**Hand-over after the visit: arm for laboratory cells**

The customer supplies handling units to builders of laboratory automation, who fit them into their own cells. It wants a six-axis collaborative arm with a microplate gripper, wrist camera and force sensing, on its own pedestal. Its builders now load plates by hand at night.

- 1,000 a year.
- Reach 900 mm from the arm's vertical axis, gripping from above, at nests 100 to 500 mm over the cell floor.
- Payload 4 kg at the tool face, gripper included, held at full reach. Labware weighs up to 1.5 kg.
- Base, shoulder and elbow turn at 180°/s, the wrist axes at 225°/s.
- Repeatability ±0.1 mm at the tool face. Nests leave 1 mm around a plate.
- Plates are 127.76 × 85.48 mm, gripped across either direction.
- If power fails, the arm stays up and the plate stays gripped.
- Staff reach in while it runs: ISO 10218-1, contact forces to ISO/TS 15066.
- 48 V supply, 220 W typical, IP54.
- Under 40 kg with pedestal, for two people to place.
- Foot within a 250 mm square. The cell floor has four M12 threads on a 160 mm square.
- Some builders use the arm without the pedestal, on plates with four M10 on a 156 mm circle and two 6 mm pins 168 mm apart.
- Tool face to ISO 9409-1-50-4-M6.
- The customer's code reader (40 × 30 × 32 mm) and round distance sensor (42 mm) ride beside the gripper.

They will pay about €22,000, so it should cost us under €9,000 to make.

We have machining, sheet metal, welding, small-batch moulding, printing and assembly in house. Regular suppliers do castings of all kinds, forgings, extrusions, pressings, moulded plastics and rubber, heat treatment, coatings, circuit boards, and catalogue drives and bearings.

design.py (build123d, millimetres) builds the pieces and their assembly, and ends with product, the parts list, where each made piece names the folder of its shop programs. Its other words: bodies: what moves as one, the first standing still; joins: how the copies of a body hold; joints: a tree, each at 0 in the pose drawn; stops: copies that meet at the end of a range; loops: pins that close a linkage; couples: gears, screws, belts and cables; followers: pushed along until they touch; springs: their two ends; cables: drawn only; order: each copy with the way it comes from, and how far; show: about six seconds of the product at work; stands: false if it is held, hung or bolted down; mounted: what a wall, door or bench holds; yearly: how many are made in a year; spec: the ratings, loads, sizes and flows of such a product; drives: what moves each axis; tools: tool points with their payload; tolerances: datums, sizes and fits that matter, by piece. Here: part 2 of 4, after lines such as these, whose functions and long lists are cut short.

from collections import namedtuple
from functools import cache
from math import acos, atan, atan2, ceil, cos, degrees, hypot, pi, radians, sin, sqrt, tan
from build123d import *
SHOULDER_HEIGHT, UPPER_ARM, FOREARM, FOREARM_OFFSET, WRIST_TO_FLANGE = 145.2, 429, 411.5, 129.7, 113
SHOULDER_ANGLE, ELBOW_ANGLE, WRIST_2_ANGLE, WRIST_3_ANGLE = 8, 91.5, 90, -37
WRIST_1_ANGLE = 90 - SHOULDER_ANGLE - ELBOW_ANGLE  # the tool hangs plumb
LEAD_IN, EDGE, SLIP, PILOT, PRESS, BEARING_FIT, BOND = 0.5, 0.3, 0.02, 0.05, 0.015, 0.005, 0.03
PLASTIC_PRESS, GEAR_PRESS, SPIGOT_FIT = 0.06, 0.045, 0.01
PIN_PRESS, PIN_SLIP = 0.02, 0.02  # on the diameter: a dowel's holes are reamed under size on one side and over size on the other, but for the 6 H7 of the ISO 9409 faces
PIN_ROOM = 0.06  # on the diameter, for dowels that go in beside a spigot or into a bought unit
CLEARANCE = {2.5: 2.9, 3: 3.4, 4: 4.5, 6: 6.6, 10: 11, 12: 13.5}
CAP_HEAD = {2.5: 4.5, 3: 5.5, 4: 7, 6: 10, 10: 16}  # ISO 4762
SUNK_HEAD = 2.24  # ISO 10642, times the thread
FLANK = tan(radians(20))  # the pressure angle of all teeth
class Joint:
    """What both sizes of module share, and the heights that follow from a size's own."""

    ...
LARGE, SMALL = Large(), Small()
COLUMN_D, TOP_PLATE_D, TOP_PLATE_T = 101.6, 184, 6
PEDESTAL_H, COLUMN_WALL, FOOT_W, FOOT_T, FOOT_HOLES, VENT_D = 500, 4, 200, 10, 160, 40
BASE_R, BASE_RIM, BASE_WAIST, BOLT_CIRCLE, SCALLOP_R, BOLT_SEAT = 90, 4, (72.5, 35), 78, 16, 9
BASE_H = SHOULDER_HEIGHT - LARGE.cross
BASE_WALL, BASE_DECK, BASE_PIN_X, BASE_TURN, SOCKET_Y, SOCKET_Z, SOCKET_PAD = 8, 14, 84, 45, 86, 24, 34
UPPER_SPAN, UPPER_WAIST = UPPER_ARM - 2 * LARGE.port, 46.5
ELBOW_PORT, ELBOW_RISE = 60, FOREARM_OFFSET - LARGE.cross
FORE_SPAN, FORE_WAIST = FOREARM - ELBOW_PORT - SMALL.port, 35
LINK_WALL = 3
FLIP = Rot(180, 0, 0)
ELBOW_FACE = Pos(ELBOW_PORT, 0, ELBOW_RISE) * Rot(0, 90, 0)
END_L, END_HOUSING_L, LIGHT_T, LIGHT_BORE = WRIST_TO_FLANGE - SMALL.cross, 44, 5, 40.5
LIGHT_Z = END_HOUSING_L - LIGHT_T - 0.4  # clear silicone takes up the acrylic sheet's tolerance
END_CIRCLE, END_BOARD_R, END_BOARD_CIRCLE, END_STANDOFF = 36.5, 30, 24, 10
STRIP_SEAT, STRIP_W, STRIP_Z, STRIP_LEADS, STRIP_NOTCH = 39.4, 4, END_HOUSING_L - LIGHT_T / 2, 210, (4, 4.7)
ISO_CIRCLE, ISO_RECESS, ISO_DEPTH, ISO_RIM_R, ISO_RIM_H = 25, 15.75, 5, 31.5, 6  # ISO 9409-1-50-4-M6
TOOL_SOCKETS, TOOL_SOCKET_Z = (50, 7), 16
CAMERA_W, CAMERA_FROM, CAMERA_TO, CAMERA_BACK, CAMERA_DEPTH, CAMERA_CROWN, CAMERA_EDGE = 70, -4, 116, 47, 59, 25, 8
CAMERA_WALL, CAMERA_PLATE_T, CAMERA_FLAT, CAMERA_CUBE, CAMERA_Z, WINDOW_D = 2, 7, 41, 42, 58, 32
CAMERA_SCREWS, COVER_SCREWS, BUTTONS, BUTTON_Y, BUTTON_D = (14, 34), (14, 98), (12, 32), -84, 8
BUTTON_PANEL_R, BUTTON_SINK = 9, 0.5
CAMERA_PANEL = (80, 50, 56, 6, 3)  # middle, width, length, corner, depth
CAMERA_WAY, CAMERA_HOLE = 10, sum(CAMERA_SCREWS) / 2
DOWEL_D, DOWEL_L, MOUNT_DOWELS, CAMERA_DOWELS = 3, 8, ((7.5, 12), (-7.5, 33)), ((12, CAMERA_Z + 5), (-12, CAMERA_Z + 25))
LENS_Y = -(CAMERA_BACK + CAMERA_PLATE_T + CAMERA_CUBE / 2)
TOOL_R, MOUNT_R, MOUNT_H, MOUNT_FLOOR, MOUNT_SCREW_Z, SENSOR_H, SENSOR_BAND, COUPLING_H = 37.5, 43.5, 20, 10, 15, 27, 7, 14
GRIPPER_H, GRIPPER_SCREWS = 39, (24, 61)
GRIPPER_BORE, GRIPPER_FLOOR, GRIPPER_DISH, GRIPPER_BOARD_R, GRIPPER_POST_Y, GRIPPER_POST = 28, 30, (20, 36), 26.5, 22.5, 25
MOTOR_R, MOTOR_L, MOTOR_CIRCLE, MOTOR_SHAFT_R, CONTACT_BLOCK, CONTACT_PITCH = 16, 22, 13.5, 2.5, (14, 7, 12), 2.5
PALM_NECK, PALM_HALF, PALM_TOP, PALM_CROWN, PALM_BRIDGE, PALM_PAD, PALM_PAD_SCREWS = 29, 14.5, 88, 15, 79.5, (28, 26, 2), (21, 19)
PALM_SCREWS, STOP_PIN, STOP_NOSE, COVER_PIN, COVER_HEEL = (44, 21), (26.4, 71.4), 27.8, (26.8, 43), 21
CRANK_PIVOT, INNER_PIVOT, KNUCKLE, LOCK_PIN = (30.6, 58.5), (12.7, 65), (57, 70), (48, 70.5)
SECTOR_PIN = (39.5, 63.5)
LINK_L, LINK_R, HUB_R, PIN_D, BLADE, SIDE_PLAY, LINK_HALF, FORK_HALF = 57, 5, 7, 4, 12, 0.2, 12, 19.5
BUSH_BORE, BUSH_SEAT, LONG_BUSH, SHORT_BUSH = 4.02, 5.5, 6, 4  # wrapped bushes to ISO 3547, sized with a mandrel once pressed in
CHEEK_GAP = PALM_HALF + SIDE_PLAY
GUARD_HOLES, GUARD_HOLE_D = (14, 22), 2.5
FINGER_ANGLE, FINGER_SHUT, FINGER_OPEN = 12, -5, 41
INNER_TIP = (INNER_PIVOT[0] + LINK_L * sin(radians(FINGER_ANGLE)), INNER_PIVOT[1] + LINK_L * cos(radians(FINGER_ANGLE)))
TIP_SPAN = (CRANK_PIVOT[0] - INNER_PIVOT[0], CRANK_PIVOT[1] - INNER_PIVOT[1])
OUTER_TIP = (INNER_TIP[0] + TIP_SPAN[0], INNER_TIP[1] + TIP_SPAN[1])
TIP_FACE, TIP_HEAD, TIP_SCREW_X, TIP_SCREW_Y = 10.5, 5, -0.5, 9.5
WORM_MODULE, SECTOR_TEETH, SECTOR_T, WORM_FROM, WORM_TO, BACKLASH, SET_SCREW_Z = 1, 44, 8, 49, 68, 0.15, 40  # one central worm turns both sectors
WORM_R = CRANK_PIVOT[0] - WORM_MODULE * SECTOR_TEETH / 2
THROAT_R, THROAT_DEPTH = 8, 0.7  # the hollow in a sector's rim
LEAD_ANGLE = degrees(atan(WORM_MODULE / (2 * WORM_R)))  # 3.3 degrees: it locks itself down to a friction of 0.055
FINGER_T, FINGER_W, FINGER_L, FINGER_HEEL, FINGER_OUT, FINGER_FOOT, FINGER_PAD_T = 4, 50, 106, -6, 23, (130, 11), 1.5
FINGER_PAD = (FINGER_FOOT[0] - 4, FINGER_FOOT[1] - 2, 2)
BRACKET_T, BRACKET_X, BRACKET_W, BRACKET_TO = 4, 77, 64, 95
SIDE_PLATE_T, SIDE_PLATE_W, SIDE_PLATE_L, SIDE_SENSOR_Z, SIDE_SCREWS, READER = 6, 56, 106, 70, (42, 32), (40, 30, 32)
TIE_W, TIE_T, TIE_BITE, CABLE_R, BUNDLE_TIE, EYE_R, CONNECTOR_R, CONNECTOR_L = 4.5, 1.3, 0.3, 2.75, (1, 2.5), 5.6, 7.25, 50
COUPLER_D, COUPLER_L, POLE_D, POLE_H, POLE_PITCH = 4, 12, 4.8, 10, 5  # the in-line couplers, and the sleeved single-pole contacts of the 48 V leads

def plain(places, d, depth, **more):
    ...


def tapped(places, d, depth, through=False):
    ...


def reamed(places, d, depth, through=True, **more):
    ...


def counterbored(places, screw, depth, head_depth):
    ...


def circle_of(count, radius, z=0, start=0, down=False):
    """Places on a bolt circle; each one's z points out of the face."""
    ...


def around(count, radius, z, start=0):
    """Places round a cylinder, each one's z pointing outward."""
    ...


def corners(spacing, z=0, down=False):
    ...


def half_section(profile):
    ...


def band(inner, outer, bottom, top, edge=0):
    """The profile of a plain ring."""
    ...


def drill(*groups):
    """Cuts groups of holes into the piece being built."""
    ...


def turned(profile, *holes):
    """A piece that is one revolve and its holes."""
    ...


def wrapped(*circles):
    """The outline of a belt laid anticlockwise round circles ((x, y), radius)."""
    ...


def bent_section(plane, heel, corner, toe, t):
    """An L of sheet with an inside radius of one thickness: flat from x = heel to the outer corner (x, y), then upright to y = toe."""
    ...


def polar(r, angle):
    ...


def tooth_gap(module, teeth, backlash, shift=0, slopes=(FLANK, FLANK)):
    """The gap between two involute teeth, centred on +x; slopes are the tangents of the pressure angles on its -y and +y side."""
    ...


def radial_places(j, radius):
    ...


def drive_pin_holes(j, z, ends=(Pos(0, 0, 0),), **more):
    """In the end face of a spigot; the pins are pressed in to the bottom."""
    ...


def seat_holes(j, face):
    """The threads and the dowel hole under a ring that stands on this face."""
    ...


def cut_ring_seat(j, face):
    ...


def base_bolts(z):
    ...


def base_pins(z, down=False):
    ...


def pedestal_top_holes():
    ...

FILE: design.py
def make_pedestal_top():
    with BuildPart() as top:
        with BuildSketch():
            Circle(TOP_PLATE_D / 2)
            Circle(VENT_D / 2, mode=Mode.SUBTRACT)
            with Locations(*base_bolts(0)):
                Circle(CLEARANCE[10] / 2, mode=Mode.SUBTRACT)
        extrude(amount=-TOP_PLATE_T)
        drill(*pedestal_top_holes())
    return top.part


BASE_FACE = Pos(0, 0, BASE_H)
SOCKET_FACE = Pos(0, SOCKET_Y, SOCKET_Z) * Rot(-90, 0, 0)


@cache
def base_room():
    deck = BASE_H - BASE_DECK
    with BuildPart() as room:
        revolve(half_section([(0, -5), (BASE_R - BASE_WALL - 2, -5), (LARGE.nose_r - 4, deck), (0, deck)]), Axis.Z)
        fillet(room.edges().filter_by(GeomType.CIRCLE).sort_by(Axis.Z)[-1], 4)
        with Locations(*base_bolts(-5)):
            Cone(SCALLOP_R + 6, SCALLOP_R + 9, deck + 10, align=(Align.CENTER, Align.CENTER, Align.MIN), mode=Mode.SUBTRACT)
        revolve(half_section([(0, deck - 1), (LARGE.lip_r + 1, deck - 1), (LARGE.lip_r, BASE_H + 5), (0, BASE_H + 5)]), Axis.Z)
    return room.part


@cache
def base_shell(stock=0):
    """The flare with its four scallops and the socket's pad, solid; stock lies on the faces that are machined."""
    top = BASE_H + stock
    with BuildPart() as shell:
        with BuildSketch(Plane.XZ):
            with BuildLine():
                ThreePointArc((BASE_R - 0.2, BASE_RIM), BASE_WAIST, (LARGE.nose_r, BASE_H))
                Polyline((LARGE.nose_r, BASE_H), *[(LARGE.nose_r - 0.1, top)] * bool(stock), (0, top), (0, -stock), (BASE_R + stock / 20, -stock), (BASE_R - 0.2, BASE_RIM))
            make_face()
        revolve(axis=Axis.Z)
        with BuildSketch():
            with Locations((0, SOCKET_Y - 12)):
                RectangleRounded(SOCKET_PAD + 3, 29, 4)
        extrude(amount=SOCKET_Z + SOCKET_PAD / 2, taper=2)
        for place in base_bolts(BOLT_SEAT):
            extrude(place * wrapped(((0, 0), SCALLOP_R), ((25, 0), SCALLOP_R + 3)), amount=BASE_H, taper=-2, mode=Mode.SUBTRACT)
    return shell.part


SPOT_FACE = (22, 1)


def base_holes():
    return [plain(base_bolts(BOLT_SEAT), CLEARANCE[10], BOLT_SEAT, counterbore=SPOT_FACE), reamed(base_pins(0, True), 6.3, 5, False), tapped([SOCKET_FACE], 20, 27, True)]


def make_base():
    with BuildPart() as base:
        add(base_shell())
        add(base_room(), mode=Mode.SUBTRACT)
        with Locations((0, SOCKET_Y, SOCKET_Z - 14)):
            Box(2 * SOCKET_PAD, 10, 2 * SOCKET_PAD, align=(Align.CENTER, Align.MIN, Align.MIN), mode=Mode.SUBTRACT)
        cut_ring_seat(LARGE, BASE_FACE)
        drill(*base_holes())
    return base.part


# ---- Upper arm, elbow bend and forearm
def waist_arc(j, span, waist):
    """The outside of a waisted tube is one arc from ring to ring."""
    half, dip = span / 2 - j.ring_h, j.nose_r - waist
    return (half**2 + dip**2) / (2 * dip)


def tube_radius(j, span, waist, z):
    arc = waist_arc(j, span, waist)
    return waist + arc - sqrt(arc**2 - (z - span / 2) ** 2)


def tube_ends(span):
    return [Pos(0, 0, 0), Pos(0, 0, span) * FLIP]


def spigot_profile(j):
    return [(j.nose_r, j.ring_h), (j.ring_bore - SPIGOT_FIT, j.ring_h), (j.ring_bore - SPIGOT_FIT, j.spigot_end + LEAD_IN), (j.ring_bore - SPIGOT_FIT - LEAD_IN, j.spigot_end),
            (j.spigot_bore, j.spigot_end)]


def tube_section(j, span, waist, end, stock=0):
    """The wall of a waisted tube; end is the profile from the outer skin to the bore, the same at both ends."""
    neck, flare = j.ring_h + 3, j.ring_h + 16
    near = [*end, (j.spigot_bore, neck), (tube_radius(j, span, waist, flare) - LINK_WALL, flare)]
    far = [(r, span - z) for r, z in near]
    with BuildSketch(Plane.XZ, mode=Mode.PRIVATE) as section:
        with BuildLine():
            Polyline(near)
            Polyline(far)
            ThreePointArc(near[0], (waist + stock, span / 2), far[0])
            ThreePointArc(near[-1], (waist - LINK_WALL, span / 2), far[-1])
        make_face()
    return section.sketch


def tube_holes(j, span):
    return [tapped([end * p for end in tube_ends(span) for p in radial_places(j, j.ring_bore)], j.screw, j.ring_bore - j.spigot_bore + 0.5, True), drive_pin_holes(j, j.spigot_end, tube_ends(span), run_out=0)]


def make_upper_arm():
    with BuildPart() as arm:
        revolve(tube_section(LARGE, UPPER_SPAN, UPPER_WAIST, spigot_profile(LARGE)), Axis.Z)
        drill(*tube_holes(LARGE, UPPER_SPAN))
    return arm.part


def make_forearm():
    with BuildPart() as arm:
        revolve(tube_section(SMALL, FORE_SPAN, FORE_WAIST, spigot_profile(SMALL)), Axis.Z)
        drill(*tube_holes(SMALL, FORE_SPAN))
    return arm.part


@cache
def elbow_body(inset=0):
    """A quarter bend that narrows from the elbow joint to the forearm."""
    with BuildPart() as bend:
        for angle in range(0, 91, 15):
            turn = radians(angle)
            r = LARGE.nose_r - (LARGE.nose_r - SMALL.nose_r) * sin(turn) ** 2
            back = Vector(ELBOW_PORT - (ELBOW_PORT + r) * cos(turn), 0, (ELBOW_RISE + r) * sin(turn))
            throat = Vector(ELBOW_PORT - (ELBOW_PORT - LARGE.nose_r) * cos(turn), 0, (ELBOW_RISE - SMALL.nose_r) * angle / 90)
            with BuildSketch(Plane((back + throat) / 2, x_dir=throat - back, z_dir=(throat - back).cross(Vector(0, 1, 0)))):
                Circle((throat - back).length / 2 - inset)
        loft()
    return bend.part


@cache
def elbow_room():
    """The hollow of the bend, which leaves a flange for the ring screws at each end."""
    with BuildPart() as room:
        add(elbow_body(LINK_WALL + 0.5))
        split(bisect_by=Plane.XY.offset(13), keep=Keep.TOP)
        split(bisect_by=Plane(ELBOW_FACE).offset(-10), keep=Keep.BOTTOM)
        for face, r, deep in ((FLIP, LARGE.lip_r - 2, 16), (ELBOW_FACE, SMALL.lip_r, 13)):
            with BuildSketch(Plane(face).offset(5)):
                Circle(r)
            extrude(amount=-5 - deep)
    return room.part


def make_elbow_bend():
    with BuildPart() as bend:
        add(elbow_body())
        add(elbow_room(), mode=Mode.SUBTRACT)
        cut_ring_seat(LARGE, FLIP)
        cut_ring_seat(SMALL, ELBOW_FACE)
    return bend.part


# ---- End module and camera
def end_housing_profile():
    return [(SMALL.pilot_r, 0, LEAD_IN), (SMALL.nose_r, 0, EDGE), (SMALL.nose_r, LIGHT_Z), (STRIP_SEAT, LIGHT_Z), (STRIP_SEAT, END_HOUSING_L, EDGE), (SMALL.pilot_r, END_HOUSING_L, LEAD_IN)]


def tool_sockets():
    return [place for angle in TOOL_SOCKETS for place in around(1, SMALL.nose_r, TOOL_SOCKET_Z, angle)]


def facing_camera(y, heights):
    """Places on the camera's middle plane whose z points away from the tool."""
    return [Pos(0, y, z) * Rot(90, 0, 0) for z in heights]


def camera_dowels(spots, y, way=1):
    """Places at (x, z) whose z points away from the tool, or with way -1 toward it."""
    return [Pos(x, y, z) * Rot(90 * way, 0, 0) for x, z in spots]


def end_housing_holes():
    wall = SMALL.nose_r - SMALL.pilot_r + 0.5
    return [*seat_holes(SMALL, FLIP), tapped(circle_of(6, END_CIRCLE, END_HOUSING_L), 3, 7.5), tapped(facing_camera(-CAMERA_FLAT, CAMERA_SCREWS), 4, wall - 2, True),
            plain(facing_camera(-CAMERA_FLAT, [CAMERA_HOLE]), CAMERA_WAY + 1, wall - 2), reamed(camera_dowels(MOUNT_DOWELS, -CAMERA_FLAT), DOWEL_D - PIN_PRESS, DOWEL_L / 2, False),
            tapped(tool_sockets(), 8, wall, True)]


def make_end_housing():
    with BuildPart() as housing:
        revolve(half_section(end_housing_profile()), Axis.Z)
        split(bisect_by=Plane.XZ.offset(CAMERA_FLAT), keep=Keep.BOTTOM)
        with Locations(*circle_of(1, END_CIRCLE, END_HOUSING_L, STRIP_LEADS)):  # the lamp strip's leads drop into this notch with their plug on
            Box(20, *STRIP_NOTCH, align=(Align.CENTER, Align.CENTER, Align.MAX), mode=Mode.SUBTRACT)
        drill(*end_housing_holes())
    return housing.part


def make_light_ring():
    with BuildPart() as ring:
        with BuildSketch(Plane.XY.offset(LIGHT_Z)):
            Circle(SMALL.nose_r)
            Circle(LIGHT_BORE + 0.1, mode=Mode.SUBTRACT)
        extrude(amount=LIGHT_T)
    return ring.part


def make_lamp_strip():
    return turned(band(STRIP_SEAT + BOND, LIGHT_BORE - 0.05, STRIP_Z - STRIP_W / 2, STRIP_Z + STRIP_W / 2))


def iso_screws(z):
    return circle_of(4, ISO_CIRCLE, z, 45)


def iso_dowel(z, down=False):
    return circle_of(1, ISO_CIRCLE, z, 90, down)


def iso_spigot():
    return [(0, 1 - ISO_DEPTH), (ISO_RECESS - SLIP, 1 - ISO_DEPTH, LEAD_IN), (ISO_RECESS - SLIP, 0)]


FLANGE_BACK, FLANGE_STEP = END_HOUSING_L - 1.5, END_L - ISO_RIM_H  # tools may centre on the rim above the step


def end_board_posts(z, down=True):
    return circle_of(2, END_BOARD_CIRCLE, z, down=down)


def tool_flange_profile():
    return [(0, FLANGE_BACK), (SMALL.pilot_r - SLIP, FLANGE_BACK, LEAD_IN), (SMALL.pilot_r - SLIP, END_HOUSING_L), (SMALL.nose_r, END_HOUSING_L, EDGE), (SMALL.nose_r, FLANGE_STEP, 1), (ISO_RIM_R, FLANGE_STEP), (ISO_RIM_R, END_L, LEAD_IN),
            (ISO_RECESS, END_L, LEAD_IN), (ISO_RECESS, END_L - ISO_DEPTH), (0, END_L - ISO_DEPTH)]


def tool_flange_holes():
    return [tapped(iso_screws(END_L), 6, END_L - FLANGE_BACK, True), reamed(iso_dowel(END_L), 6, 6, False),
            plain(circle_of(6, END_CIRCLE, FLANGE_STEP), CLEARANCE[3], FLANGE_STEP - END_HOUSING_L, countersink=SUNK_HEAD * 3 + 2 * Joint.sunk), tapped(end_board_posts(FLANGE_BACK), 2.5, 7)]


def make_tool_flange():
    with BuildPart() as flange:
        revolve(half_section(tool_flange_profile()), Axis.Z)
        drill(*tool_flange_holes())
    return flange.part


def round_board(radius, holes):
    with BuildPart() as board:
        with BuildSketch():
            Circle(radius)
            with Locations(*holes):
                Circle(1.35, mode=Mode.SUBTRACT)
        extrude(amount=Joint.board_t)
    return board.part


def make_end_board():
    return round_board(END_BOARD_R, end_board_posts(0, False))


@cache
def camera_body(inset=0):
    """The camera's cover as a solid, open toward the tool; with the wall as inset, the room inside it."""
    with BuildPart() as body:
        with BuildSketch(Plane.XZ.offset(CAMERA_BACK)):
            with Locations((0, (CAMERA_FROM + CAMERA_TO) / 2)):
                Rectangle(CAMERA_W - 2 * inset, CAMERA_TO - CAMERA_FROM - 2 * inset)
        extrude(amount=CAMERA_DEPTH - inset, taper=1.5)
        fillet(body.edges().filter_by(Axis.X).group_by(Axis.Y)[0].sort_by(Axis.Z)[0], CAMERA_CROWN - inset)
        fillet(body.edges().filter_by(Axis.X).group_by(Axis.Y)[0].sort_by(Axis.Z)[-1], CAMERA_EDGE + 4 - inset)
        fillet(body.edges().filter_by(lambda e: abs(e.center().X) > CAMERA_W / 4 and e.center().Y < -CAMERA_BACK - 1), CAMERA_EDGE - inset)
    return body.part


def on_cover(y, z, side):
    """A place on the cover's drafted flank, square to it."""
    return Pos(side * (CAMERA_W / 2 + (y + CAMERA_BACK) * tan(radians(1.5))), y, z) * Rot(0, 0, -side * 1.5) * Rot(0, side * 90, 0)


def cover_screws(x):
    return [Pos(side * x, -CAMERA_BACK - CAMERA_PLATE_T / 2, z) * Rot(0, side * 90, 0) for side in (1, -1) for z in COVER_SCREWS]


WINDOW_FACE = Pos(0, LENS_Y, CAMERA_TO + (LENS_Y + CAMERA_BACK) * tan(radians(1.5))) * Rot(1.5, 0, 0)
BUTTON_FACES = [on_cover(BUTTON_Y, z, 1) * Pos(0, 0, -BUTTON_SINK) for z in BUTTONS]


@cache
def camera_shell():
    """The outside of the cover, with the sunk panel round the teach buttons, which runs out over the crown."""
    span, r = BUTTONS[0] - BUTTONS[1], BUTTON_PANEL_R
    with BuildPart() as shell:
        add(camera_body())
        extrude(BUTTON_FACES[0] * wrapped(((0, 0), r), ((span, 0), r), ((span - 1, -25), r), ((1, -25), r)), amount=2 * BUTTON_SINK, mode=Mode.SUBTRACT)
    return shell.part


def camera_cover_holes():
    return [plain(cover_screws(CAMERA_W / 2), CLEARANCE[2.5], CAMERA_WALL + 0.5), plain(BUTTON_FACES, BUTTON_D, CAMERA_WALL + 0.5), plain([WINDOW_FACE], WINDOW_D, CAMERA_WALL + 0.5)]


def make_camera_cover():
    with BuildPart() as cover:
        add(camera_shell())
        add(camera_body(CAMERA_WALL), mode=Mode.SUBTRACT)
        drill(*camera_cover_holes())
    return cover.part


CAMERA_PLATE_HALF = CAMERA_W / 2 - CAMERA_WALL - 0.2


def camera_fixings(y):
    return [Pos(x, y, CAMERA_Z + 15) * Rot(-90, 0, 0) for x in (-12, 12)]


def camera_mount_holes():
    inner = -CAMERA_BACK - CAMERA_PLATE_T
    return [plain(facing_camera(inner, CAMERA_SCREWS), CLEARANCE[4], -inner - CAMERA_FLAT), plain(facing_camera(inner, [CAMERA_HOLE]), CAMERA_WAY, -inner - CAMERA_FLAT),
            reamed(camera_dowels(MOUNT_DOWELS, -CAMERA_FLAT, -1), DOWEL_D + PIN_SLIP, DOWEL_L / 2 + 0.5, False),
            reamed(camera_dowels(CAMERA_DOWELS, -CAMERA_BACK - 3, -1), DOWEL_D - PIN_PRESS, CAMERA_PLATE_T - 3),
            plain(camera_fixings(-CAMERA_BACK - 3), CLEARANCE[3], CAMERA_PLATE_T - 3), tapped(cover_screws(CAMERA_PLATE_HALF), 2.5, 5)]


def make_camera_mount():
    margin = CAMERA_W / 2 - CAMERA_PLATE_HALF
    with BuildPart() as mount:
        with BuildSketch(Plane.XZ.offset(CAMERA_BACK)):
            with Locations((0, (CAMERA_FROM + CAMERA_TO) / 2)):
                RectangleRounded(2 * CAMERA_PLATE_HALF, CAMERA_TO - CAMERA_FROM - 2 * margin, CAMERA_EDGE - CAMERA_WALL)
        extrude(amount=CAMERA_PLATE_T)
        with BuildSketch(Plane.XZ.offset(CAMERA_BACK)):  # the pad that stands on the end housing's flat
            with Locations((0, CAMERA_HOLE - 2)):
                RectangleRounded(24, 32, 4)
        extrude(amount=CAMERA_FLAT - CAMERA_BACK)
        with BuildSketch(Plane.XZ.offset(CAMERA_BACK)):  # the sunk panel beside the tool
            with Locations((0, CAMERA_PANEL[0])):
                RectangleRounded(*CAMERA_PANEL[1:4])
        extrude(amount=CAMERA_PANEL[4], mode=Mode.SUBTRACT)
        drill(*camera_mount_holes())
    return mount.part


def camera_holes():
    back = -CAMERA_BACK - CAMERA_PLATE_T
    return [tapped(camera_fixings(back), 3, 6), reamed(camera_dowels(CAMERA_DOWELS, back, -1), DOWEL_D + PIN_ROOM, DOWEL_L / 2 + 0.5, False)]


def make_camera():
    with BuildPart() as camera:
        with Locations((0, LENS_Y, CAMERA_Z)):
            Box(CAMERA_CUBE, CAMERA_CUBE, 30, align=(Align.CENTER, Align.CENTER, Align.MIN))
            add(turned([(0, 30), (11, 30), (11, 47), (15, 47), (15, 53), (8, 53), (7, 51), (0, 51)]))
        drill(*camera_holes())
    return camera.part


def make_coupler():
    return turned(band(0, COUPLER_D / 2, 0, COUPLER_L, LEAD_IN))


BUTTON_COUPLER = Pos(COUPLER_D / 2, 0, 0) * facing_camera(-CAMERA_BACK - CAMERA_PLATE_T - 5, [CAMERA_HOLE])[0]


def make_window():
    return turned([(0, -CAMERA_WALL), (WINDOW_D / 2 - 0.05, -CAMERA_WALL), (WINDOW_D / 2 - 0.05, 0), (WINDOW_D / 2 + 3, 0), (WINDOW_D / 2 + 3, 1, EDGE), (0, 1)])


def make_button():
    return turned([(0, -10), (BUTTON_D / 2 + PLASTIC_PRESS, -10, LEAD_IN), (BUTTON_D / 2 + PLASTIC_PRESS, 0), (5.5, 0), (5.5, 1, EDGE), (3.5, 1), (3.5, 2, EDGE), (0, 2)])


def make_socket(thread, length, collar, height):
    """A round panel socket with its plug's barrel; the thread points to -z."""
    r = thread / 2
    return turned([(0, -length), (r, -length, EDGE), (r, 0), (collar, 0), (collar, 2.5, EDGE), (r + 0.5, 2.5), (r + 0.5, height, LEAD_IN), (r - 1.5, height), (r - 1.5, height - 2), (0, height - 2)])


# ---- Force sensor and coupling
def sensor_mount_profile():
    return [(8, 1 - ISO_DEPTH), *iso_spigot()[1:], (MOUNT_R, 0, 2), (MOUNT_R, MOUNT_H, LEAD_IN), (TOOL_R, MOUNT_H, LEAD_IN), (TOOL_R, MOUNT_FLOOR), (8, MOUNT_FLOOR)]


def sensor_mount_holes():
    return [counterbored(iso_screws(MOUNT_FLOOR), 6, MOUNT_FLOOR, 6.5), reamed(iso_dowel(MOUNT_FLOOR), 6.05, MOUNT_FLOOR),
            plain(around(6, MOUNT_R, MOUNT_SCREW_Z, 39), CLEARANCE[3], MOUNT_R - TOOL_R + 0.5, countersink=SUNK_HEAD * 3 + 2 * Joint.sunk)]


def make_sensor_mount():
    with BuildPart() as mount:
        revolve(half_section(sensor_mount_profile()), Axis.Z)
        drill(*sensor_mount_holes())
    return mount.part


def force_sensor_holes():
    return [tapped(around(6, TOOL_R, MOUNT_SCREW_Z - MOUNT_FLOOR, 39), 3, 8), tapped(iso_screws(SENSOR_H), 6, 11), reamed(iso_dowel(SENSOR_H), 6, 6, False)]


def make_force_sensor():
    low = MOUNT_H - MOUNT_FLOOR
    return turned([(0, 0), (TOOL_R - SLIP, 0, LEAD_IN), (TOOL_R - SLIP, low), (TOOL_R - 2, low), (TOOL_R - 2, low + SENSOR_BAND), (TOOL_R, low + SENSOR_BAND), (TOOL_R, SENSOR_H, 1),
                   (ISO_RECESS, SENSOR_H, LEAD_IN), (ISO_RECESS, SENSOR_H - ISO_DEPTH), (0, SENSOR_H - ISO_DEPTH)], *force_sensor_holes())


SENSOR_LEAD = around(1, TOOL_R, MOUNT_H - MOUNT_FLOOR + 4.5, 180)[0]


def make_sensor_boot():
    """The moulded strain relief of the sensor's lead."""
    return turned([(CABLE_R, 0), (4, 0), (3.4, 10), (CABLE_R, 10)])


def make_sensor_seal():
    return turned(band(TOOL_R - 2, TOOL_R - 0.1, MOUNT_H - MOUNT_FLOOR, MOUNT_H - MOUNT_FLOOR + SENSOR_BAND))


COUPLING_TOP = COUPLING_H + 2
HEAD_RELIEF_D, HEAD_RELIEF_DEPTH = 7, 1.5  # under the screws of the gripper's board
GLAND_FACE = around(1, TOOL_R, COUPLING_H / 2 + 1, 180)[0]


def coupling_profile():
    return [*iso_spigot(), (TOOL_R, 0, 1), (TOOL_R, COUPLING_H, EDGE), (GRIPPER_BORE - SLIP, COUPLING_H), (GRIPPER_BORE - SLIP, COUPLING_TOP, LEAD_IN), (0, COUPLING_TOP)]


def index_pin(z, down=False):
    """Lets the gripper onto its coupling, and so onto the contacts, one way only."""
    return circle_of(1, (GRIPPER_BORE + TOOL_R) / 2, z, down=down)


def coupling_holes():
    return [counterbored(iso_screws(COUPLING_TOP), 6, COUPLING_TOP, 9), tapped(corners(GRIPPER_SCREWS, COUPLING_H), 4, COUPLING_H, True),
            reamed(index_pin(COUPLING_H), DOWEL_D - PIN_PRESS, DOWEL_L / 2, False),
            reamed(iso_dowel(0, True), 6.05, 7, False), tapped([GLAND_FACE], 8, 7), plain([GLAND_FACE], 6.5, TOOL_R - 4)]


def make_coupling():
    with BuildPart() as coupling:
        revolve(half_section(coupling_profile()), Axis.Z)
        with BuildSketch(Plane.XY.offset(COUPLING_TOP)):
            SlotOverall(CONTACT_BLOCK[0] + 0.1, CONTACT_BLOCK[1] + 0.1)
        extrude(amount=-CONTACT_BLOCK[2], mode=Mode.SUBTRACT)
        with BuildSketch(Plane.XY.offset(COUPLING_TOP)):
            with Locations(*gripper_posts(0, False)):
                Circle(HEAD_RELIEF_D / 2)
        extrude(amount=-HEAD_RELIEF_DEPTH, mode=Mode.SUBTRACT)
        drill(*coupling_holes())
    return coupling.part


def make_gland():
    return turned([(2.75, -5), (4, -5, EDGE), (4, 0), (5.5, 0), (5.5, 5, 1), (2.75, 5)])


GRIPPER_BOARD_Z = GRIPPER_FLOOR - GRIPPER_POST - Joint.board_t


def make_contact_block():
    with BuildPart() as block:
        with BuildSketch(Plane.XY.offset(COUPLING_TOP)):
            SlotOverall(*CONTACT_BLOCK[:2])
        extrude(amount=-CONTACT_BLOCK[2])
        with BuildSketch(Plane.XY.offset(COUPLING_TOP)):
            with GridLocations(CONTACT_PITCH, 0, 4, 1):
                Circle(0.5)
        extrude(amount=COUPLING_H + GRIPPER_BOARD_Z - COUPLING_TOP)
    return block.part


# ---- Gripper: the links are drawn flat, with the gripper's axis along y
WORM_BEARING, TOP_BEARING = (5, 9.5, 5), (4, 11, 7)  # 6800, and an angular contact 708 for the thrust of the grip
WORM_BEARING_Z, TOP_BEARING_Z = GRIPPER_FLOOR + 1, PALM_TOP - TOP_BEARING[2]
WORM_SEAT, PALM_SEAT = WORM_BEARING[1] - BEARING_FIT, TOP_BEARING[1] - BEARING_FIT

def gripper_base_profile():
    dish_r, dish_z = GRIPPER_DISH
    return [(GRIPPER_BORE, 0, LEAD_IN), (TOOL_R, 0, EDGE), (TOOL_R, GRIPPER_H, 1), (dish_r, GRIPPER_H, 0.8), (dish_r, dish_z), (WORM_SEAT, dish_z, EDGE), (WORM_SEAT, WORM_BEARING_Z), (8, WORM_BEARING_Z),
            (8, GRIPPER_FLOOR), (GRIPPER_BORE, GRIPPER_FLOOR)]


def gripper_posts(z, down=True):
    """Not opposite each other, so that the board fits one way only."""
    return [place for angle in (90, 255) for place in circle_of(1, GRIPPER_POST_Y, z, angle, down)]


def gripper_base_holes():
    return [plain(corners(GRIPPER_SCREWS, GRIPPER_H), CLEARANCE[4], GRIPPER_H), plain(corners(PALM_SCREWS, GRIPPER_H), CLEARANCE[3], GRIPPER_H - GRIPPER_FLOOR),
            plain(circle_of(2, MOTOR_CIRCLE, GRIPPER_DISH[1], 90), CLEARANCE[3], GRIPPER_DISH[1] - GRIPPER_FLOOR, countersink=SUNK_HEAD * 3),
            tapped(gripper_posts(GRIPPER_H, False), 2.5, GRIPPER_H - GRIPPER_FLOOR, True), reamed(index_pin(0, True), DOWEL_D + 2 * PIN_SLIP, DOWEL_L / 2 + 0.5, False)]


def make_gripper_base():
    with BuildPart() as base:
        revolve(half_section(gripper_base_profile()), Axis.Z)
        drill(*gripper_base_holes())
    return base.part


def make_gripper_board():
    return round_board(GRIPPER_BOARD_R, gripper_posts(0, False))


def gripper_motor_holes():
    return [tapped(circle_of(2, MOTOR_CIRCLE, GRIPPER_FLOOR, 90), 3, 5.5)]


def make_gripper_motor():
    face, bore = GRIPPER_FLOOR, MOTOR_SHAFT_R + 0.03
    return turned([(0, face - MOTOR_L), (MOTOR_R, face - MOTOR_L, 1), (MOTOR_R, face), (8 - SLIP, face), (8 - SLIP, face + 0.6), (bore, face + 0.6), (bore, face - 6.1), (0, face - 6.1)], *gripper_motor_holes())


def make_gripper_motor_shaft():
    with BuildPart() as shaft:
        revolve(half_section(band(0, MOTOR_SHAFT_R - 0.01, GRIPPER_FLOOR - 6, SET_SCREW_Z + 3, EDGE)), Axis.Z)
        with Locations((0, MOTOR_SHAFT_R - 0.5, SET_SCREW_Z - 4)):
            Box(6, 2, 8, align=(Align.CENTER, Align.MIN, Align.MIN), mode=Mode.SUBTRACT)
    return shaft.part


def worm_profile(stock=0):
    """The lower journal is pressed into its bearing. The upper one slides into its own and is set in retaining compound; the shoulder takes the thrust."""
    tip, shoulder = WORM_R + WORM_MODULE, TOP_BEARING[0] + 1.5
    lower, upper = WORM_BEARING[0] + BEARING_FIT + stock, TOP_BEARING[0] - SPIGOT_FIT + stock
    return [(0, WORM_BEARING_Z), (lower, WORM_BEARING_Z, EDGE), (lower, GRIPPER_DISH[1]), (6, GRIPPER_DISH[1]), (6, WORM_FROM), (tip, WORM_FROM),
            (tip, WORM_TO), (shoulder, WORM_TO), (shoulder, TOP_BEARING_Z), (upper, TOP_BEARING_Z), (upper, PALM_TOP - 0.5, EDGE), (0, PALM_TOP - 0.5)]


def worm_holes():
    return [reamed([Pos(0, 0, WORM_BEARING_Z) * FLIP], 2 * MOTOR_SHAFT_R, 12.5, False), tapped(around(1, 6, SET_SCREW_Z, 90), 3, 4.2, True)]


def worm_groove_width(r):
    return pi * WORM_MODULE / 2 + 2 * (r - WORM_R) * FLANK


def make_worm():
    """One start, right hand; a groove faces +x at the height of the crank pivots."""
    lead, root, over = pi * WORM_MODULE, WORM_R - 1.25 * WORM_MODULE, WORM_R + 1.2 * WORM_MODULE
    with BuildPart() as groove:
        with BuildLine():
            turn = Helix(lead, lead, WORM_R)
        sweep(half_section([(r, side * worm_groove_width(r) / 2) for r, side in ((root, -1), (over, -1), (over, 1), (root, 1))]), turn, is_frenet=True)
    with BuildPart() as thread:
        revolve(half_section(band(0, WORM_R + WORM_MODULE, WORM_FROM, WORM_TO)), Axis.Z)
        for k in range(-4, 4):
            with Locations(Pos(0, 0, CRANK_PIVOT[1] + (k + 0.25) * lead) * Rot(0, 0, 90)):
                add(groove.part, mode=Mode.SUBTRACT)
    with BuildPart() as worm:
        revolve(half_section(worm_profile()), Axis.Z)
        revolve(half_section(band(4, 10, WORM_FROM, WORM_TO)), Axis.Z, mode=Mode.SUBTRACT)
        drill(*worm_holes())
        add(thread.part)
    return worm.part


def pin_holes(points, d, half):
    return reamed([Pos(x, y, half) for x, y in points], d, 2 * half)


def from_crank(point):
    return point[0] - CRANK_PIVOT[0], point[1] - CRANK_PIVOT[1]


RIGHT_PHASE, LEFT_PHASE = 0.5, 0
SECTOR_FROM, SECTOR_TO = 168 + FINGER_SHUT - FINGER_ANGLE, 197 + FINGER_OPEN - FINGER_ANGLE
THROAT_CENTRE = WORM_MODULE * (SECTOR_TEETH / 2 + 1) + THROAT_R
STOP_FLANK = ((2, 0), polar(WORM_MODULE * (SECTOR_TEETH / 2 - 1.5), SECTOR_FROM))  # the sector's flat edge under its teeth, which meets the stop block


def sector_holes():
    return [pin_holes([(0, 0)], BUSH_SEAT, SECTOR_T / 2), pin_holes([from_crank(SECTOR_PIN)], PIN_D - PIN_PRESS, SECTOR_T / 2)]


@cache
def sector_blank(phase):
    """Its rim runs from the middle of one gap to the middle of another, so that every tooth is whole."""
    tip, pitch = THROAT_CENTRE - THROAT_R + THROAT_DEPTH, 360 / SECTOR_TEETH
    first, last = (ceil(SECTOR_FROM / pitch - phase) + phase) * pitch, (int(SECTOR_TO / pitch - phase) + phase) * pitch
    with BuildPart() as blank:
        with BuildSketch() as outline:
            with BuildLine():
                CenterArc((0, 0), tip, first, last - first)
                Polyline(polar(tip, last), *STOP_FLANK, polar(tip, first))
            make_face()
            add(wrapped(((0, 0), HUB_R - SIDE_PLAY), (from_crank(SECTOR_PIN), 4)))
            fillet(outline.vertices().filter_by(lambda v: -HUB_R < v.X < -3.1), 3.5)
        extrude(amount=SECTOR_T / 2, both=True)
        Torus(THROAT_CENTRE, THROAT_R, mode=Mode.SUBTRACT)
        drill(*sector_holes())
    return blank.part


def throat_shift(z):
    """How far the worm's pitch cylinder falls back at this distance from the sector's middle."""
    return WORM_R - sqrt(WORM_R**2 - z**2)


def throated_gap(z):
    """The gap that meshes with the worm's section there."""
    wrap = atan2(z, WORM_R - throat_shift(z))
    slopes = [FLANK * cos(wrap) + side * sin(wrap) * tan(radians(LEAD_ANGLE)) for side in (-1, 1)]
    return Pos(0, 0, z) * Rot(0, 0, degrees(wrap) / SECTOR_TEETH) * tooth_gap(WORM_MODULE, SECTOR_TEETH, BACKLASH, throat_shift(z), slopes)


def make_sector(phase):
    """The two sectors meet opposite sides of the one-start worm, so their teeth lie half a pitch apart.

    The throated teeth touch the worm along lines: 200 MPa at the rated grip, 390 at the peak."""
    pitch = 360 / SECTOR_TEETH
    with BuildPart() as gap:
        loft([throated_gap(k * (SECTOR_T + 0.4) / 6) for k in range(-3, 4)])
    with BuildPart() as sector:
        add(sector_blank(phase))
        with Locations(*[Rot(0, 0, (k + phase) * pitch) for k in range(int(SECTOR_FROM / pitch) - 1, int(SECTOR_TO / pitch) + 2)]):
            add(gap.part, mode=Mode.SUBTRACT)
    return sector.part


def along(start, end):
    """The frame of a link drawn along x from its first pin."""
    return Pos(*start) * Rot(0, 0, degrees(atan2(end[1] - start[1], end[0] - start[0])))


def within(frame, point):
    spot = (frame.inverse() * Pos(*point)).position
    return spot.X, spot.Y


CRANK_FRAME, OUTER_FRAME, INNER_FRAME = along(CRANK_PIVOT, KNUCKLE), along(KNUCKLE, OUTER_TIP), along(INNER_PIVOT, INNER_TIP)


def cut_fork(start, end, gap):
    """A slot between a link's cheeks, from x = start to end."""
    with BuildSketch(Plane.XZ, mode=Mode.PRIVATE) as slot:
        with Locations(((start + end) / 2, 0)):
            RectangleRounded(end - start, gap, 2.75)
    extrude(slot.sketch, amount=20, both=True, mode=Mode.SUBTRACT)


def crank_holes():
    """A second pin beside the knuckle locks the five-bar finger parallel: the long plate fingers must not curl, and so need no spring."""
    return [pin_holes([(0, 0)], BUSH_SEAT, BLADE / 2), pin_holes([within(CRANK_FRAME, p) for p in (SECTOR_PIN, LOCK_PIN, KNUCKLE)], PIN_D - PIN_PRESS, BLADE / 2)]


def make_crank():
    with BuildPart() as crank:
        extrude(wrapped(((0, 0), HUB_R), (within(CRANK_FRAME, KNUCKLE), LINK_R - 0.5), (within(CRANK_FRAME, LOCK_PIN), LINK_R - 0.5)), amount=BLADE / 2, both=True)
        cut_fork(-15, 17.5, SECTOR_T + 0.1)
        drill(*crank_holes())
    return crank.part


def outer_link_holes():
    return [pin_holes([within(OUTER_FRAME, p) for p in (KNUCKLE, LOCK_PIN, OUTER_TIP)], PIN_D - PIN_PRESS, LINK_HALF)]


def make_outer_link():
    tip = within(OUTER_FRAME, OUTER_TIP)
    with BuildPart() as link:
        with BuildSketch() as outline:
            add(wrapped(((0, 0), LINK_R), (tip, LINK_R)))
            add(wrapped(((0, 0), LINK_R), ((12, 0), LINK_R - 1), (within(OUTER_FRAME, LOCK_PIN), LINK_R - 1)))
            fillet(outline.vertices().filter_by(lambda v: 8 < v.X < 20 and v.Y > 0), 6)
        extrude(amount=LINK_HALF, both=True)
        cut_fork(-15, 12, BLADE + 0.1)
        cut_fork(tip[0] - 11, tip[0] + 15, BLADE + 2 * SIDE_PLAY)
        drill(*outer_link_holes())
    return link.part


def inner_link_holes():
    return [pin_holes([(0, 0)], BUSH_SEAT, FORK_HALF), pin_holes([(LINK_L, 0)], PIN_D - PIN_PRESS, FORK_HALF),
            plain([side * Pos(x, 0, FORK_HALF) for side in (Pos(0, 0, 0), FLIP) for x in GUARD_HOLES], GUARD_HOLE_D, FORK_HALF - PALM_HALF)]


def make_inner_link():
    """Straddles the palm at one end and the fingertip at the other."""
    with BuildPart() as link:
        extrude(wrapped(((0, 0), LINK_R), ((LINK_L, 0), LINK_R)), amount=FORK_HALF, both=True)
        with BuildSketch(Plane.XZ) as shoulders:
            Polygon((33, FORK_HALF), (43, LINK_HALF), (70, LINK_HALF), (70, FORK_HALF), align=None)
            fillet(shoulders.vertices().sort_by(Axis.X)[1], 6)
            mirror(about=Plane.XZ)
        extrude(amount=10, both=True, mode=Mode.SUBTRACT)
        cut_fork(-15, 30, 2 * CHEEK_GAP)
        cut_fork(LINK_L - 14, LINK_L + 15, BLADE + 2 * SIDE_PLAY)
        drill(*inner_link_holes())
    return link.part


def finger_screws(y):
    return [Pos(TIP_SCREW_X, y, side * TIP_SCREW_Y) * Rot(-90, 0, 0) for side in (1, -1)]


def fingertip_holes():
    return [pin_holes([(0, 0), TIP_SPAN], BUSH_SEAT, LINK_HALF + 1), tapped(finger_screws(TIP_FACE), 4, TIP_HEAD, True)]


def make_fingertip():
    with BuildPart() as tip:
        extrude(wrapped(((0, 0), LINK_R + 1), (TIP_SPAN, LINK_R), ((14, TIP_FACE - 2), 2), ((-4, TIP_FACE - 2), 2)), amount=LINK_HALF + 1, both=True)
        with Locations(*[Pos(0, TIP_FACE - TIP_HEAD, side * (BLADE / 2 + 5)) for side in (1, -1)]):
            Box(60, 30, 10, align=(Align.CENTER, Align.MAX, Align.CENTER), mode=Mode.SUBTRACT)
        drill(*fingertip_holes())
    return tip.part


def make_pivot_bush(length):
    """Every pivot of a finger runs dry in two of these, at 13 MPa under the rated grip and 46 at the peak."""
    return turned(band(BUSH_BORE / 2, BUSH_SEAT / 2 + PRESS, 0, length, 0.2))


UPRIGHT = Rot(90, 0, 0)  # from the links' drawing plane into the gripper


def both_sides(point):
    return [point, (-point[0], point[1])]


def palm_holes():
    pins = pin_holes(both_sides(CRANK_PIVOT) + both_sides(INNER_PIVOT), PIN_D - PIN_PRESS, PALM_HALF)
    covers = pin_holes(both_sides(STOP_PIN) + both_sides(COVER_PIN), DOWEL_D - PIN_PRESS, PALM_HALF)
    return [*[holes._replace(places=[UPRIGHT * p for p in holes.places]) for holes in (pins, covers)],
            tapped(corners(PALM_PAD_SCREWS, PALM_TOP), 2.5, 5), tapped(corners(PALM_SCREWS, GRIPPER_H, True), 3, 8)]


WORM_ROOM = WORM_R + WORM_MODULE + 0.4
PALM_PILOT_R, PALM_FOOT = GRIPPER_DISH[0] - SPIGOT_FIT, GRIPPER_DISH[1] + 0.5  # the pilot stands in the base's dish, and so lines up the worm's two bearings
PALM_BORE = [(0, PALM_FOOT), (WORM_ROOM, PALM_FOOT), (WORM_ROOM, TOP_BEARING_Z), (PALM_SEAT, TOP_BEARING_Z), (PALM_SEAT, PALM_TOP - EDGE), (PALM_SEAT + EDGE, PALM_TOP), (0, PALM_TOP)]


def palm_outline():
    right = [((PALM_NECK - 3, GRIPPER_H), 3), (CRANK_PIVOT, HUB_R), ((PALM_CROWN, PALM_TOP - 6), 6)]
    return wrapped(*right, *[((-x, z), r) for (x, z), r in right[::-1]])


def make_palm():
    with BuildPart() as palm:
        with BuildSketch(Plane.XZ):
            add(palm_outline())
        extrude(amount=PALM_HALF, both=True)
        split(bisect_by=Plane.XY.offset(GRIPPER_H), keep=Keep.TOP)
        with BuildSketch(Plane.XY.offset(GRIPPER_H)):
            Circle(PALM_PILOT_R)
            Rectangle(2 * PALM_NECK, 2 * PALM_HALF, mode=Mode.INTERSECT)
        extrude(amount=PALM_FOOT - GRIPPER_H)
        with Locations((0, 0, PALM_BRIDGE)):
            Box(100, BLADE + 2 * SIDE_PLAY, 50, align=(Align.CENTER, Align.CENTER, Align.MAX), mode=Mode.SUBTRACT)
        revolve(half_section(PALM_BORE), Axis.Z, mode=Mode.SUBTRACT)
        drill(*palm_holes())
    return palm.part


# Above and below each crank's hub a block shuts the palm's slot, and so keeps the worm's grease in
COVER_HALF, COVER_GAP = BLADE / 2 + SIDE_PLAY - PILOT, 0.3


def swung(angle):
    """The frame of a crank's pivot, turned from where it is drawn to that angle of the finger."""
    return Pos(*CRANK_PIVOT) * Rot(0, 0, FINGER_ANGLE - angle)


def cover_holes(pin):
    return [pin_holes([pin], DOWEL_D + PIN_SLIP, COVER_HALF)]


def slot_cover(pin, *points):
    with BuildPart() as cover:
        with BuildSketch():
            Polygon(*points, align=None)
            add(palm_outline(), mode=Mode.INTERSECT)
        extrude(amount=COVER_HALF, both=True)
        drill(*cover_holes(pin))
    return cover.part


def make_stop_block():
    """Lies under the palm's bridge; its inner face ends the opening, its outer one clears the shut crank."""
    heel, toe = ((swung(FINGER_OPEN) * Pos(*p)).position for p in STOP_FLANK)
    top, nose = PALM_BRIDGE - SLIP, CRANK_PIVOT[1] + HUB_R + COVER_GAP
    on_flank = lambda z: (heel.X + (toe.X - heel.X) * (z - heel.Y) / (toe.Y - heel.Y), z)
    return slot_cover(STOP_PIN, on_flank(top), on_flank(nose + 1), (STOP_NOSE, nose + 0.2), (STOP_NOSE + top - nose, top))


def make_gear_cover():
    """Stands on the gripper's base, clear of the shut sector and the open crank."""
    foot, top = GRIPPER_H + SLIP, CRANK_PIVOT[1] - HUB_R - COVER_GAP
    return slot_cover(COVER_PIN, (COVER_HEEL, foot), (TOOL_R, foot), (TOOL_R, top), (CRANK_PIVOT[0], top), (CRANK_PIVOT[0] - 3, top - 1))


def make_palm_pad():
    with BuildPart() as pad:
        with BuildSketch(Plane.XY.offset(PALM_TOP)):
            RectangleRounded(*PALM_PAD[:2], 3)
            Circle(TOP_BEARING[1] - 3, mode=Mode.SUBTRACT)  # it bears on the bearing's outer ring only
            with Locations(*corners(PALM_PAD_SCREWS)):
                Circle(CLEARANCE[2.5] / 2, mode=Mode.SUBTRACT)
        extrude(amount=PALM_PAD[2])
    return pad.part


def finger_outline():
    """The plate finger's leg and wide foot, in (across, down from the fingertip's face)."""
    with BuildSketch(mode=Mode.PRIVATE) as outline:
        with Locations((0, FINGER_L)):
            Rectangle(FINGER_W, FINGER_L - 3 * FINGER_T, align=(Align.CENTER, Align.MAX))
            RectangleRounded(*FINGER_FOOT, 2, align=(Align.CENTER, Align.MAX))
        fillet(outline.vertices().filter_by(lambda v: abs(v.X) < FINGER_W / 2 + 1 and abs(v.Y - FINGER_L + FINGER_FOOT[1]) < 1), 10)
    return outline.sketch


FINGER_PLANE = Plane((FINGER_OUT, TIP_FACE, 0), x_dir=(0, 0, 1), z_dir=(-1, 0, 0))


def plate_finger_holes():
    return [plain(finger_screws(TIP_FACE + FINGER_T), CLEARANCE[4], FINGER_T)]


def make_plate_finger():
    """Shut, the pads stand 50 apart, open 135. The motor's rated torque grips with 65 N; the finger, screwed at its heel, bears the peak of 235 N."""
    with BuildPart() as finger:
        extrude(bent_section(Plane.XY, FINGER_HEEL, (FINGER_OUT, TIP_FACE), TIP_FACE + 4 * FINGER_T, FINGER_T), amount=FINGER_W / 2, both=True)
        extrude(FINGER_PLANE * finger_outline(), amount=FINGER_T)
        drill(*plate_finger_holes())
    return finger.part


def make_finger_pad():
    with BuildPart() as pad:
        with BuildSketch():
            RectangleRounded(*FINGER_PAD)
        extrude(amount=FINGER_PAD_T)
    return pad.part


# ---- Side sensors
SIDE_FACE = Plane.YZ.offset(BRACKET_X).location


def side_screws(z):
    return [Pos(0, SIDE_SENSOR_Z, 0) * place for place in corners(SIDE_SCREWS, z)]


def bracket_outline():
    """The fork that lies on the gripper's base, round the palm."""
    with BuildSketch(mode=Mode.PRIVATE) as outline:
        Circle(TOOL_R)
        Rectangle(BRACKET_X - 3 * BRACKET_T, BRACKET_W, align=(Align.MIN, Align.CENTER))
        with Locations((PALM_NECK + 4, 0)):
            RectangleRounded(100, 2 * PALM_HALF + 1, 2, align=(Align.MAX, Align.CENTER), mode=Mode.SUBTRACT)
        with Locations(*corners(GRIPPER_SCREWS)):
            Circle(CLEARANCE[4] / 2, mode=Mode.SUBTRACT)
    return outline.sketch


def side_bracket_holes():
    return [plain([SIDE_FACE * p for p in side_screws(0)], CLEARANCE[4], BRACKET_T)]


def make_side_bracket():
    with BuildPart() as bracket:
        extrude(Plane.XY.offset(GRIPPER_H) * bracket_outline(), amount=BRACKET_T)
        extrude(bent_section(Plane.XZ, BRACKET_X - 4 * BRACKET_T, (BRACKET_X, GRIPPER_H), BRACKET_TO, BRACKET_T), amount=BRACKET_W / 2, both=True)
        drill(*side_bracket_holes())
    return bracket.part


def sensor_fixings(height, z):
    return [Pos(x, height, z) * FLIP for x in (-12, 12)]


def side_plate_holes():
    return [plain(sensor_fixings(SIDE_SENSOR_Z, 0) + sensor_fixings(READER[1] / 2, 0), CLEARANCE[3], SIDE_PLATE_T, countersink=SUNK_HEAD * 3 + 2 * Joint.sunk),
            plain(side_screws(SIDE_PLATE_T), CLEARANCE[4], SIDE_PLATE_T)]


def make_side_plate():
    with BuildPart() as plate:
        with BuildSketch() as outline:
            Rectangle(SIDE_PLATE_W, SIDE_PLATE_L, align=(Align.CENTER, Align.MIN))
            fillet(outline.vertices().group_by(Axis.Y)[-1], 14)
            fillet(outline.vertices().group_by(Axis.Y)[0], 5)
        extrude(amount=SIDE_PLATE_T)
        drill(*side_plate_holes())
    return plate.part


def side_unit_holes():
    return [tapped(sensor_fixings(0, 0), 3, 8)]


def make_side_sensor():
    return turned(band(0, 21, 0, 31, 1), *side_unit_holes())


def make_side_sensor_collar():
    return turned([(0, 31), (20, 31), (20, 40, 3), (0, 40)])


def make_side_sensor_nose():
    return turned([(0, 40), (11.5, 40), (11.5, 47.5, LEAD_IN), (10.2, 47.5), (10.2, 50, LEAD_IN), (8, 50), (8, 48), (5.5, 48), (5.5, 49, EDGE), (0, 49)])


def make_code_reader():
    with BuildPart() as reader:
        Box(*READER, align=(Align.CENTER, Align.CENTER, Align.MIN))
        fillet(reader.edges(), 2)
        drill(*side_unit_holes())
    return reader.part


def make_cable_tie(radius, head, humps=(), t=TIE_T, width=TIE_W):
    """A strap round a circle and round the humps ((x, y), radius) beside it; its head lies at an angle from them."""
    with BuildPart() as tie:
        with BuildSketch():
            with PolarLocations(radius + 2 * t, 1, head):
                RectangleRounded(4 * t - 0.2, 5 * t, 1)
            for grown, mode in ((t, Mode.ADD), (0, Mode.SUBTRACT)):
                if humps:
                    add(wrapped(*[(centre, r + grown) for centre, r in (((0, 0), radius), *humps)]), mode=mode)
                else:
                    Circle(radius + grown, mode=mode)
        extrude(amount=width / 2, both=True)
    return tie.part


def make_link_tie(radius, head):
    """Holds both outer cables along a link."""
    return make_cable_tie(radius, head, [((radius + CABLE_R, side * CABLE_R), CABLE_R) for side in (-1, 1)])


def make_upper_arm_tie():
    """Passes through the eye tie that holds the cables across the arm."""
    return make_cable_tie(UPPER_TIE_R, -108, [((UPPER_TIE_R - 6.4, 0), 8)])


def make_eye_tie():
    return make_cable_tie(EYE_R, 0, (), *BUNDLE_TIE)


def make_bundle_tie():
    """Pulled tight, so that it bites into both jackets."""
    return make_cable_tie(CABLE_R - TIE_BITE, 180, [((2 * CABLE_R, 0), CABLE_R - TIE_BITE)], *BUNDLE_TIE)


def make_connector():
    """An M12 plug screwed into its socket."""
    half = [(CABLE_R, CONNECTOR_L / 2), (CABLE_R + 1.2, CONNECTOR_L / 2), (CONNECTOR_R - 1.5, 18), (CONNECTOR_R - 1.5, 11), (CONNECTOR_R, 11, LEAD_IN), (CONNECTOR_R, 1, LEAD_IN), (6, 1)]
    return turned(half + [(r, -z, *edge) for r, z, *edge in half[::-1]])


# ---- Standard parts
def cut_socket(across_flats, top, depth):
    with BuildSketch(Plane.XY.offset(top), mode=Mode.PRIVATE) as socket:
        RegularPolygon(across_flats / 2, 6, major_radius=False)
    extrude(socket.sketch, amount=-depth, mode=Mode.SUBTRACT)


@cache
def make_cap_screw(d, length):
    with BuildPart() as screw:
        revolve(half_section([(0, -length), (d / 2, -length, 0.12 * d), (d / 2, 0), (CAP_HEAD[d] / 2, 0), (CAP_HEAD[d] / 2, d, 0.08 * d), (0, d)]), Axis.Z)
        cut_socket(round(1.6 * d) / 2, d, 0.55 * d)
    return screw.part


@cache
def make_sunk_screw(d, length):
    with BuildPart() as screw:
        revolve(half_section([(0, -length), (d / 2, -length, 0.1 * d), (d / 2, (1 - SUNK_HEAD) * d / 2), (SUNK_HEAD * d / 2, 0), (0, 0)]), Axis.Z)
        cut_socket((d + 1) / 2, 0, 0.45 * d)
    return screw.part


@cache
def make_button_screw(d, length):
    with BuildPart() as screw:
        with BuildSketch(Plane.XZ):
            with BuildLine():
                Polyline((0.38 * d, 0.55 * d), (0, 0.55 * d), (0, -length), (d / 2, -length), (d / 2, 0), (0.95 * d, 0), (0.95 * d, 0.08 * d))
                RadiusArc((0.38 * d, 0.55 * d), (0.95 * d, 0.08 * d), 1.3 * d)
            make_face()
        revolve(axis=Axis.Z)
        cut_socket(0.6 * d, 0.55 * d, 0.35 * d)
    return screw.part


def make_set_screw(d, length):
    with BuildPart() as screw:
        revolve(half_section(band(0, d / 2, -length, 0, 0.4)), Axis.Z)
        cut_socket(d / 2, 0, 0.5 * d)
    return screw.part


def make_nut(d, across_flats, height):
    with BuildPart() as nut:
        with BuildSketch():
            RegularPolygon(across_flats / 2, 6, major_radius=False)
            Circle(d / 2, mode=Mode.SUBTRACT)
        extrude(amount=height)
    return nut.part


def make_dowel(d, length):
    return turned(band(0, d / 2, 0, length, EDGE))


STUD = 6  # the male end of a standoff


def standoff_depth(length):
    return min(length - 1, 7.5)


def make_standoff(d, across_flats, length, stud=STUD):
    with BuildPart() as standoff:
        with BuildSketch():
            RegularPolygon(across_flats / 2, 6, major_radius=False, rotation=30)
        extrude(amount=length)
        revolve(half_section(band(0, d / 2, -stud, 0)), Axis.Z)
        drill(plain([Pos(0, 0, length)], d, standoff_depth(length)))
    return standoff.part


def ball_track(bore, outside, width, play=0):
    """Where a bearing's rings part."""
    r = bore + 0.32 * (outside - bore) - 0.15 + play
    return [(r, 0, EDGE), (r, width / 2 - 0.4), (r + 0.4, width / 2), (r, width / 2 + 0.4), (r, width, EDGE)]


def make_inner_ring(bore, outside, width):
    return turned([(bore, 0, EDGE), *ball_track(bore, outside, width), (bore, width, EDGE)])


def make_outer_ring(bore, outside, width):
    return turned([(outside, 0, EDGE), (outside, width, EDGE), *ball_track(bore, outside, width, 0.04)[::-1]])


# ---- Where the members stand
BASE_AT = Pos(0, 0, PEDESTAL_H) * Rot(0, 0, BASE_TURN)
J1 = Pos(0, 0, PEDESTAL_H + BASE_H) * Rot(0, 0, -90)
J2 = J1 * LARGE.port_face * Rot(0, 0, 180 - SHOULDER_ANGLE)
UPPER_ENDS = [J2 * LARGE.port_face * end for end in tube_ends(UPPER_SPAN)]
J3 = UPPER_ENDS[1] * LARGE.port_face.inverse()
BEND_AT = J3 * Rot(0, 0, 180 - ELBOW_ANGLE) * FLIP
FORE_ENDS = [BEND_AT * ELBOW_FACE * end for end in tube_ends(FORE_SPAN)]
J4 = FORE_ENDS[1] * SMALL.port_face.inverse()
J5 = J4 * Rot(0, 0, 180 + WRIST_1_ANGLE) * SMALL.port_face.inverse()
J6 = J5 * Rot(0, 0, WRIST_2_ANGLE) * SMALL.port_face.inverse()
END_AT = J6 * Rot(0, 0, 180 + WRIST_3_ANGLE) * FLIP
END_BOARD_AT = END_AT * Pos(0, 0, FLANGE_BACK - END_STANDOFF) * FLIP
MOUNT_AT = END_AT * Pos(0, 0, END_L)
SENSOR_AT = MOUNT_AT * Pos(0, 0, MOUNT_FLOOR)
COUPLING_AT = SENSOR_AT * Pos(0, 0, SENSOR_H)
GRIPPER_AT = COUPLING_AT * Pos(0, 0, COUPLING_H)
FINGERS = [GRIPPER_AT * Rot(0, 0, turn) * UPRIGHT for turn in (0, 180)]
TIPS = [finger * Pos(*INNER_TIP) for finger in FINGERS]
SIDE_AT = GRIPPER_AT * SIDE_FACE
SIDE_SENSOR_AT, READER_AT = (SIDE_AT * Pos(0, height, SIDE_PLATE_T) for height in (SIDE_SENSOR_Z, READER[1] / 2))
UPPER_TIE_Z, FORE_TIE_Z, WRIST_TIE_Z, COLUMN_TIE_Z = 138, 145, 14, 218
UPPER_TIE_R = tube_radius(LARGE, UPPER_SPAN, UPPER_WAIST, UPPER_TIE_Z - TIE_W / 2)
FORE_TIE_R = tube_radius(SMALL, FORE_SPAN, FORE_WAIST, FORE_TIE_Z - TIE_W / 2)
WRIST_TIE_R = SMALL.nose_r + 0.07
UPPER_TIE_AT, FORE_TIE_AT = UPPER_ENDS[0] * Pos(0, 0, UPPER_TIE_Z) * Rot(0, 0, -58), FORE_ENDS[0] * Pos(0, 0, FORE_TIE_Z) * Rot(0, 0, -90) * FLIP
WRIST_TIE_AT, COLUMN_TIE_AT = J5 * Pos(0, 0, WRIST_TIE_Z) * Rot(0, 0, 175), Pos(0, 0, COLUMN_TIE_Z) * Rot(0, 0, 127) * FLIP

Hang = namedtuple("Hang", "body at mark")


def hung(*stretches):
    """Frames along a hanging pair of cables, z along them and x from one to the other.

    A stretch is a body and its places: frames, or points from the shoulder's centre, which may name what sits there."""
    spots = [(body, place) for body, *places in stretches for place in places]
    points = [p.position if isinstance(p, Location) else Vector(p[:3]) + Vector(0, 0, PEDESTAL_H + SHOULDER_HEIGHT) for _, p in spots]
    ways = [(b - a).normalized() for a, b in zip(points, points[1:])]
    run, across = [], Vector(0, 0, 1)
    for (body, place), at, before, after in zip(spots, points, ways[:1] + ways, ways + ways[-1:]):
        if isinstance(place, Location):
            run.append(Hang(body, place * Rot(0, 0, 180 * (Plane(place).x_dir.dot(across) < 0)), ()))
        else:
            way = (before + after).normalized()
            run.append(Hang(body, Plane(at, across - way * across.dot(way), way).location, place[3:]))
        across = Plane(run[-1].at).x_dir
    return run


def under_tie(frame, radius):
    return [frame * Pos(radius + CABLE_R, 0, z) * Rot(0, 0, 90) for z in (-TIE_W, TIE_W)]


ON_UPPER_ARM = UPPER_TIE_AT * Pos(UPPER_TIE_R + BUNDLE_TIE[0] + EYE_R, 0, 0) * Rot(-90, 0, 90)
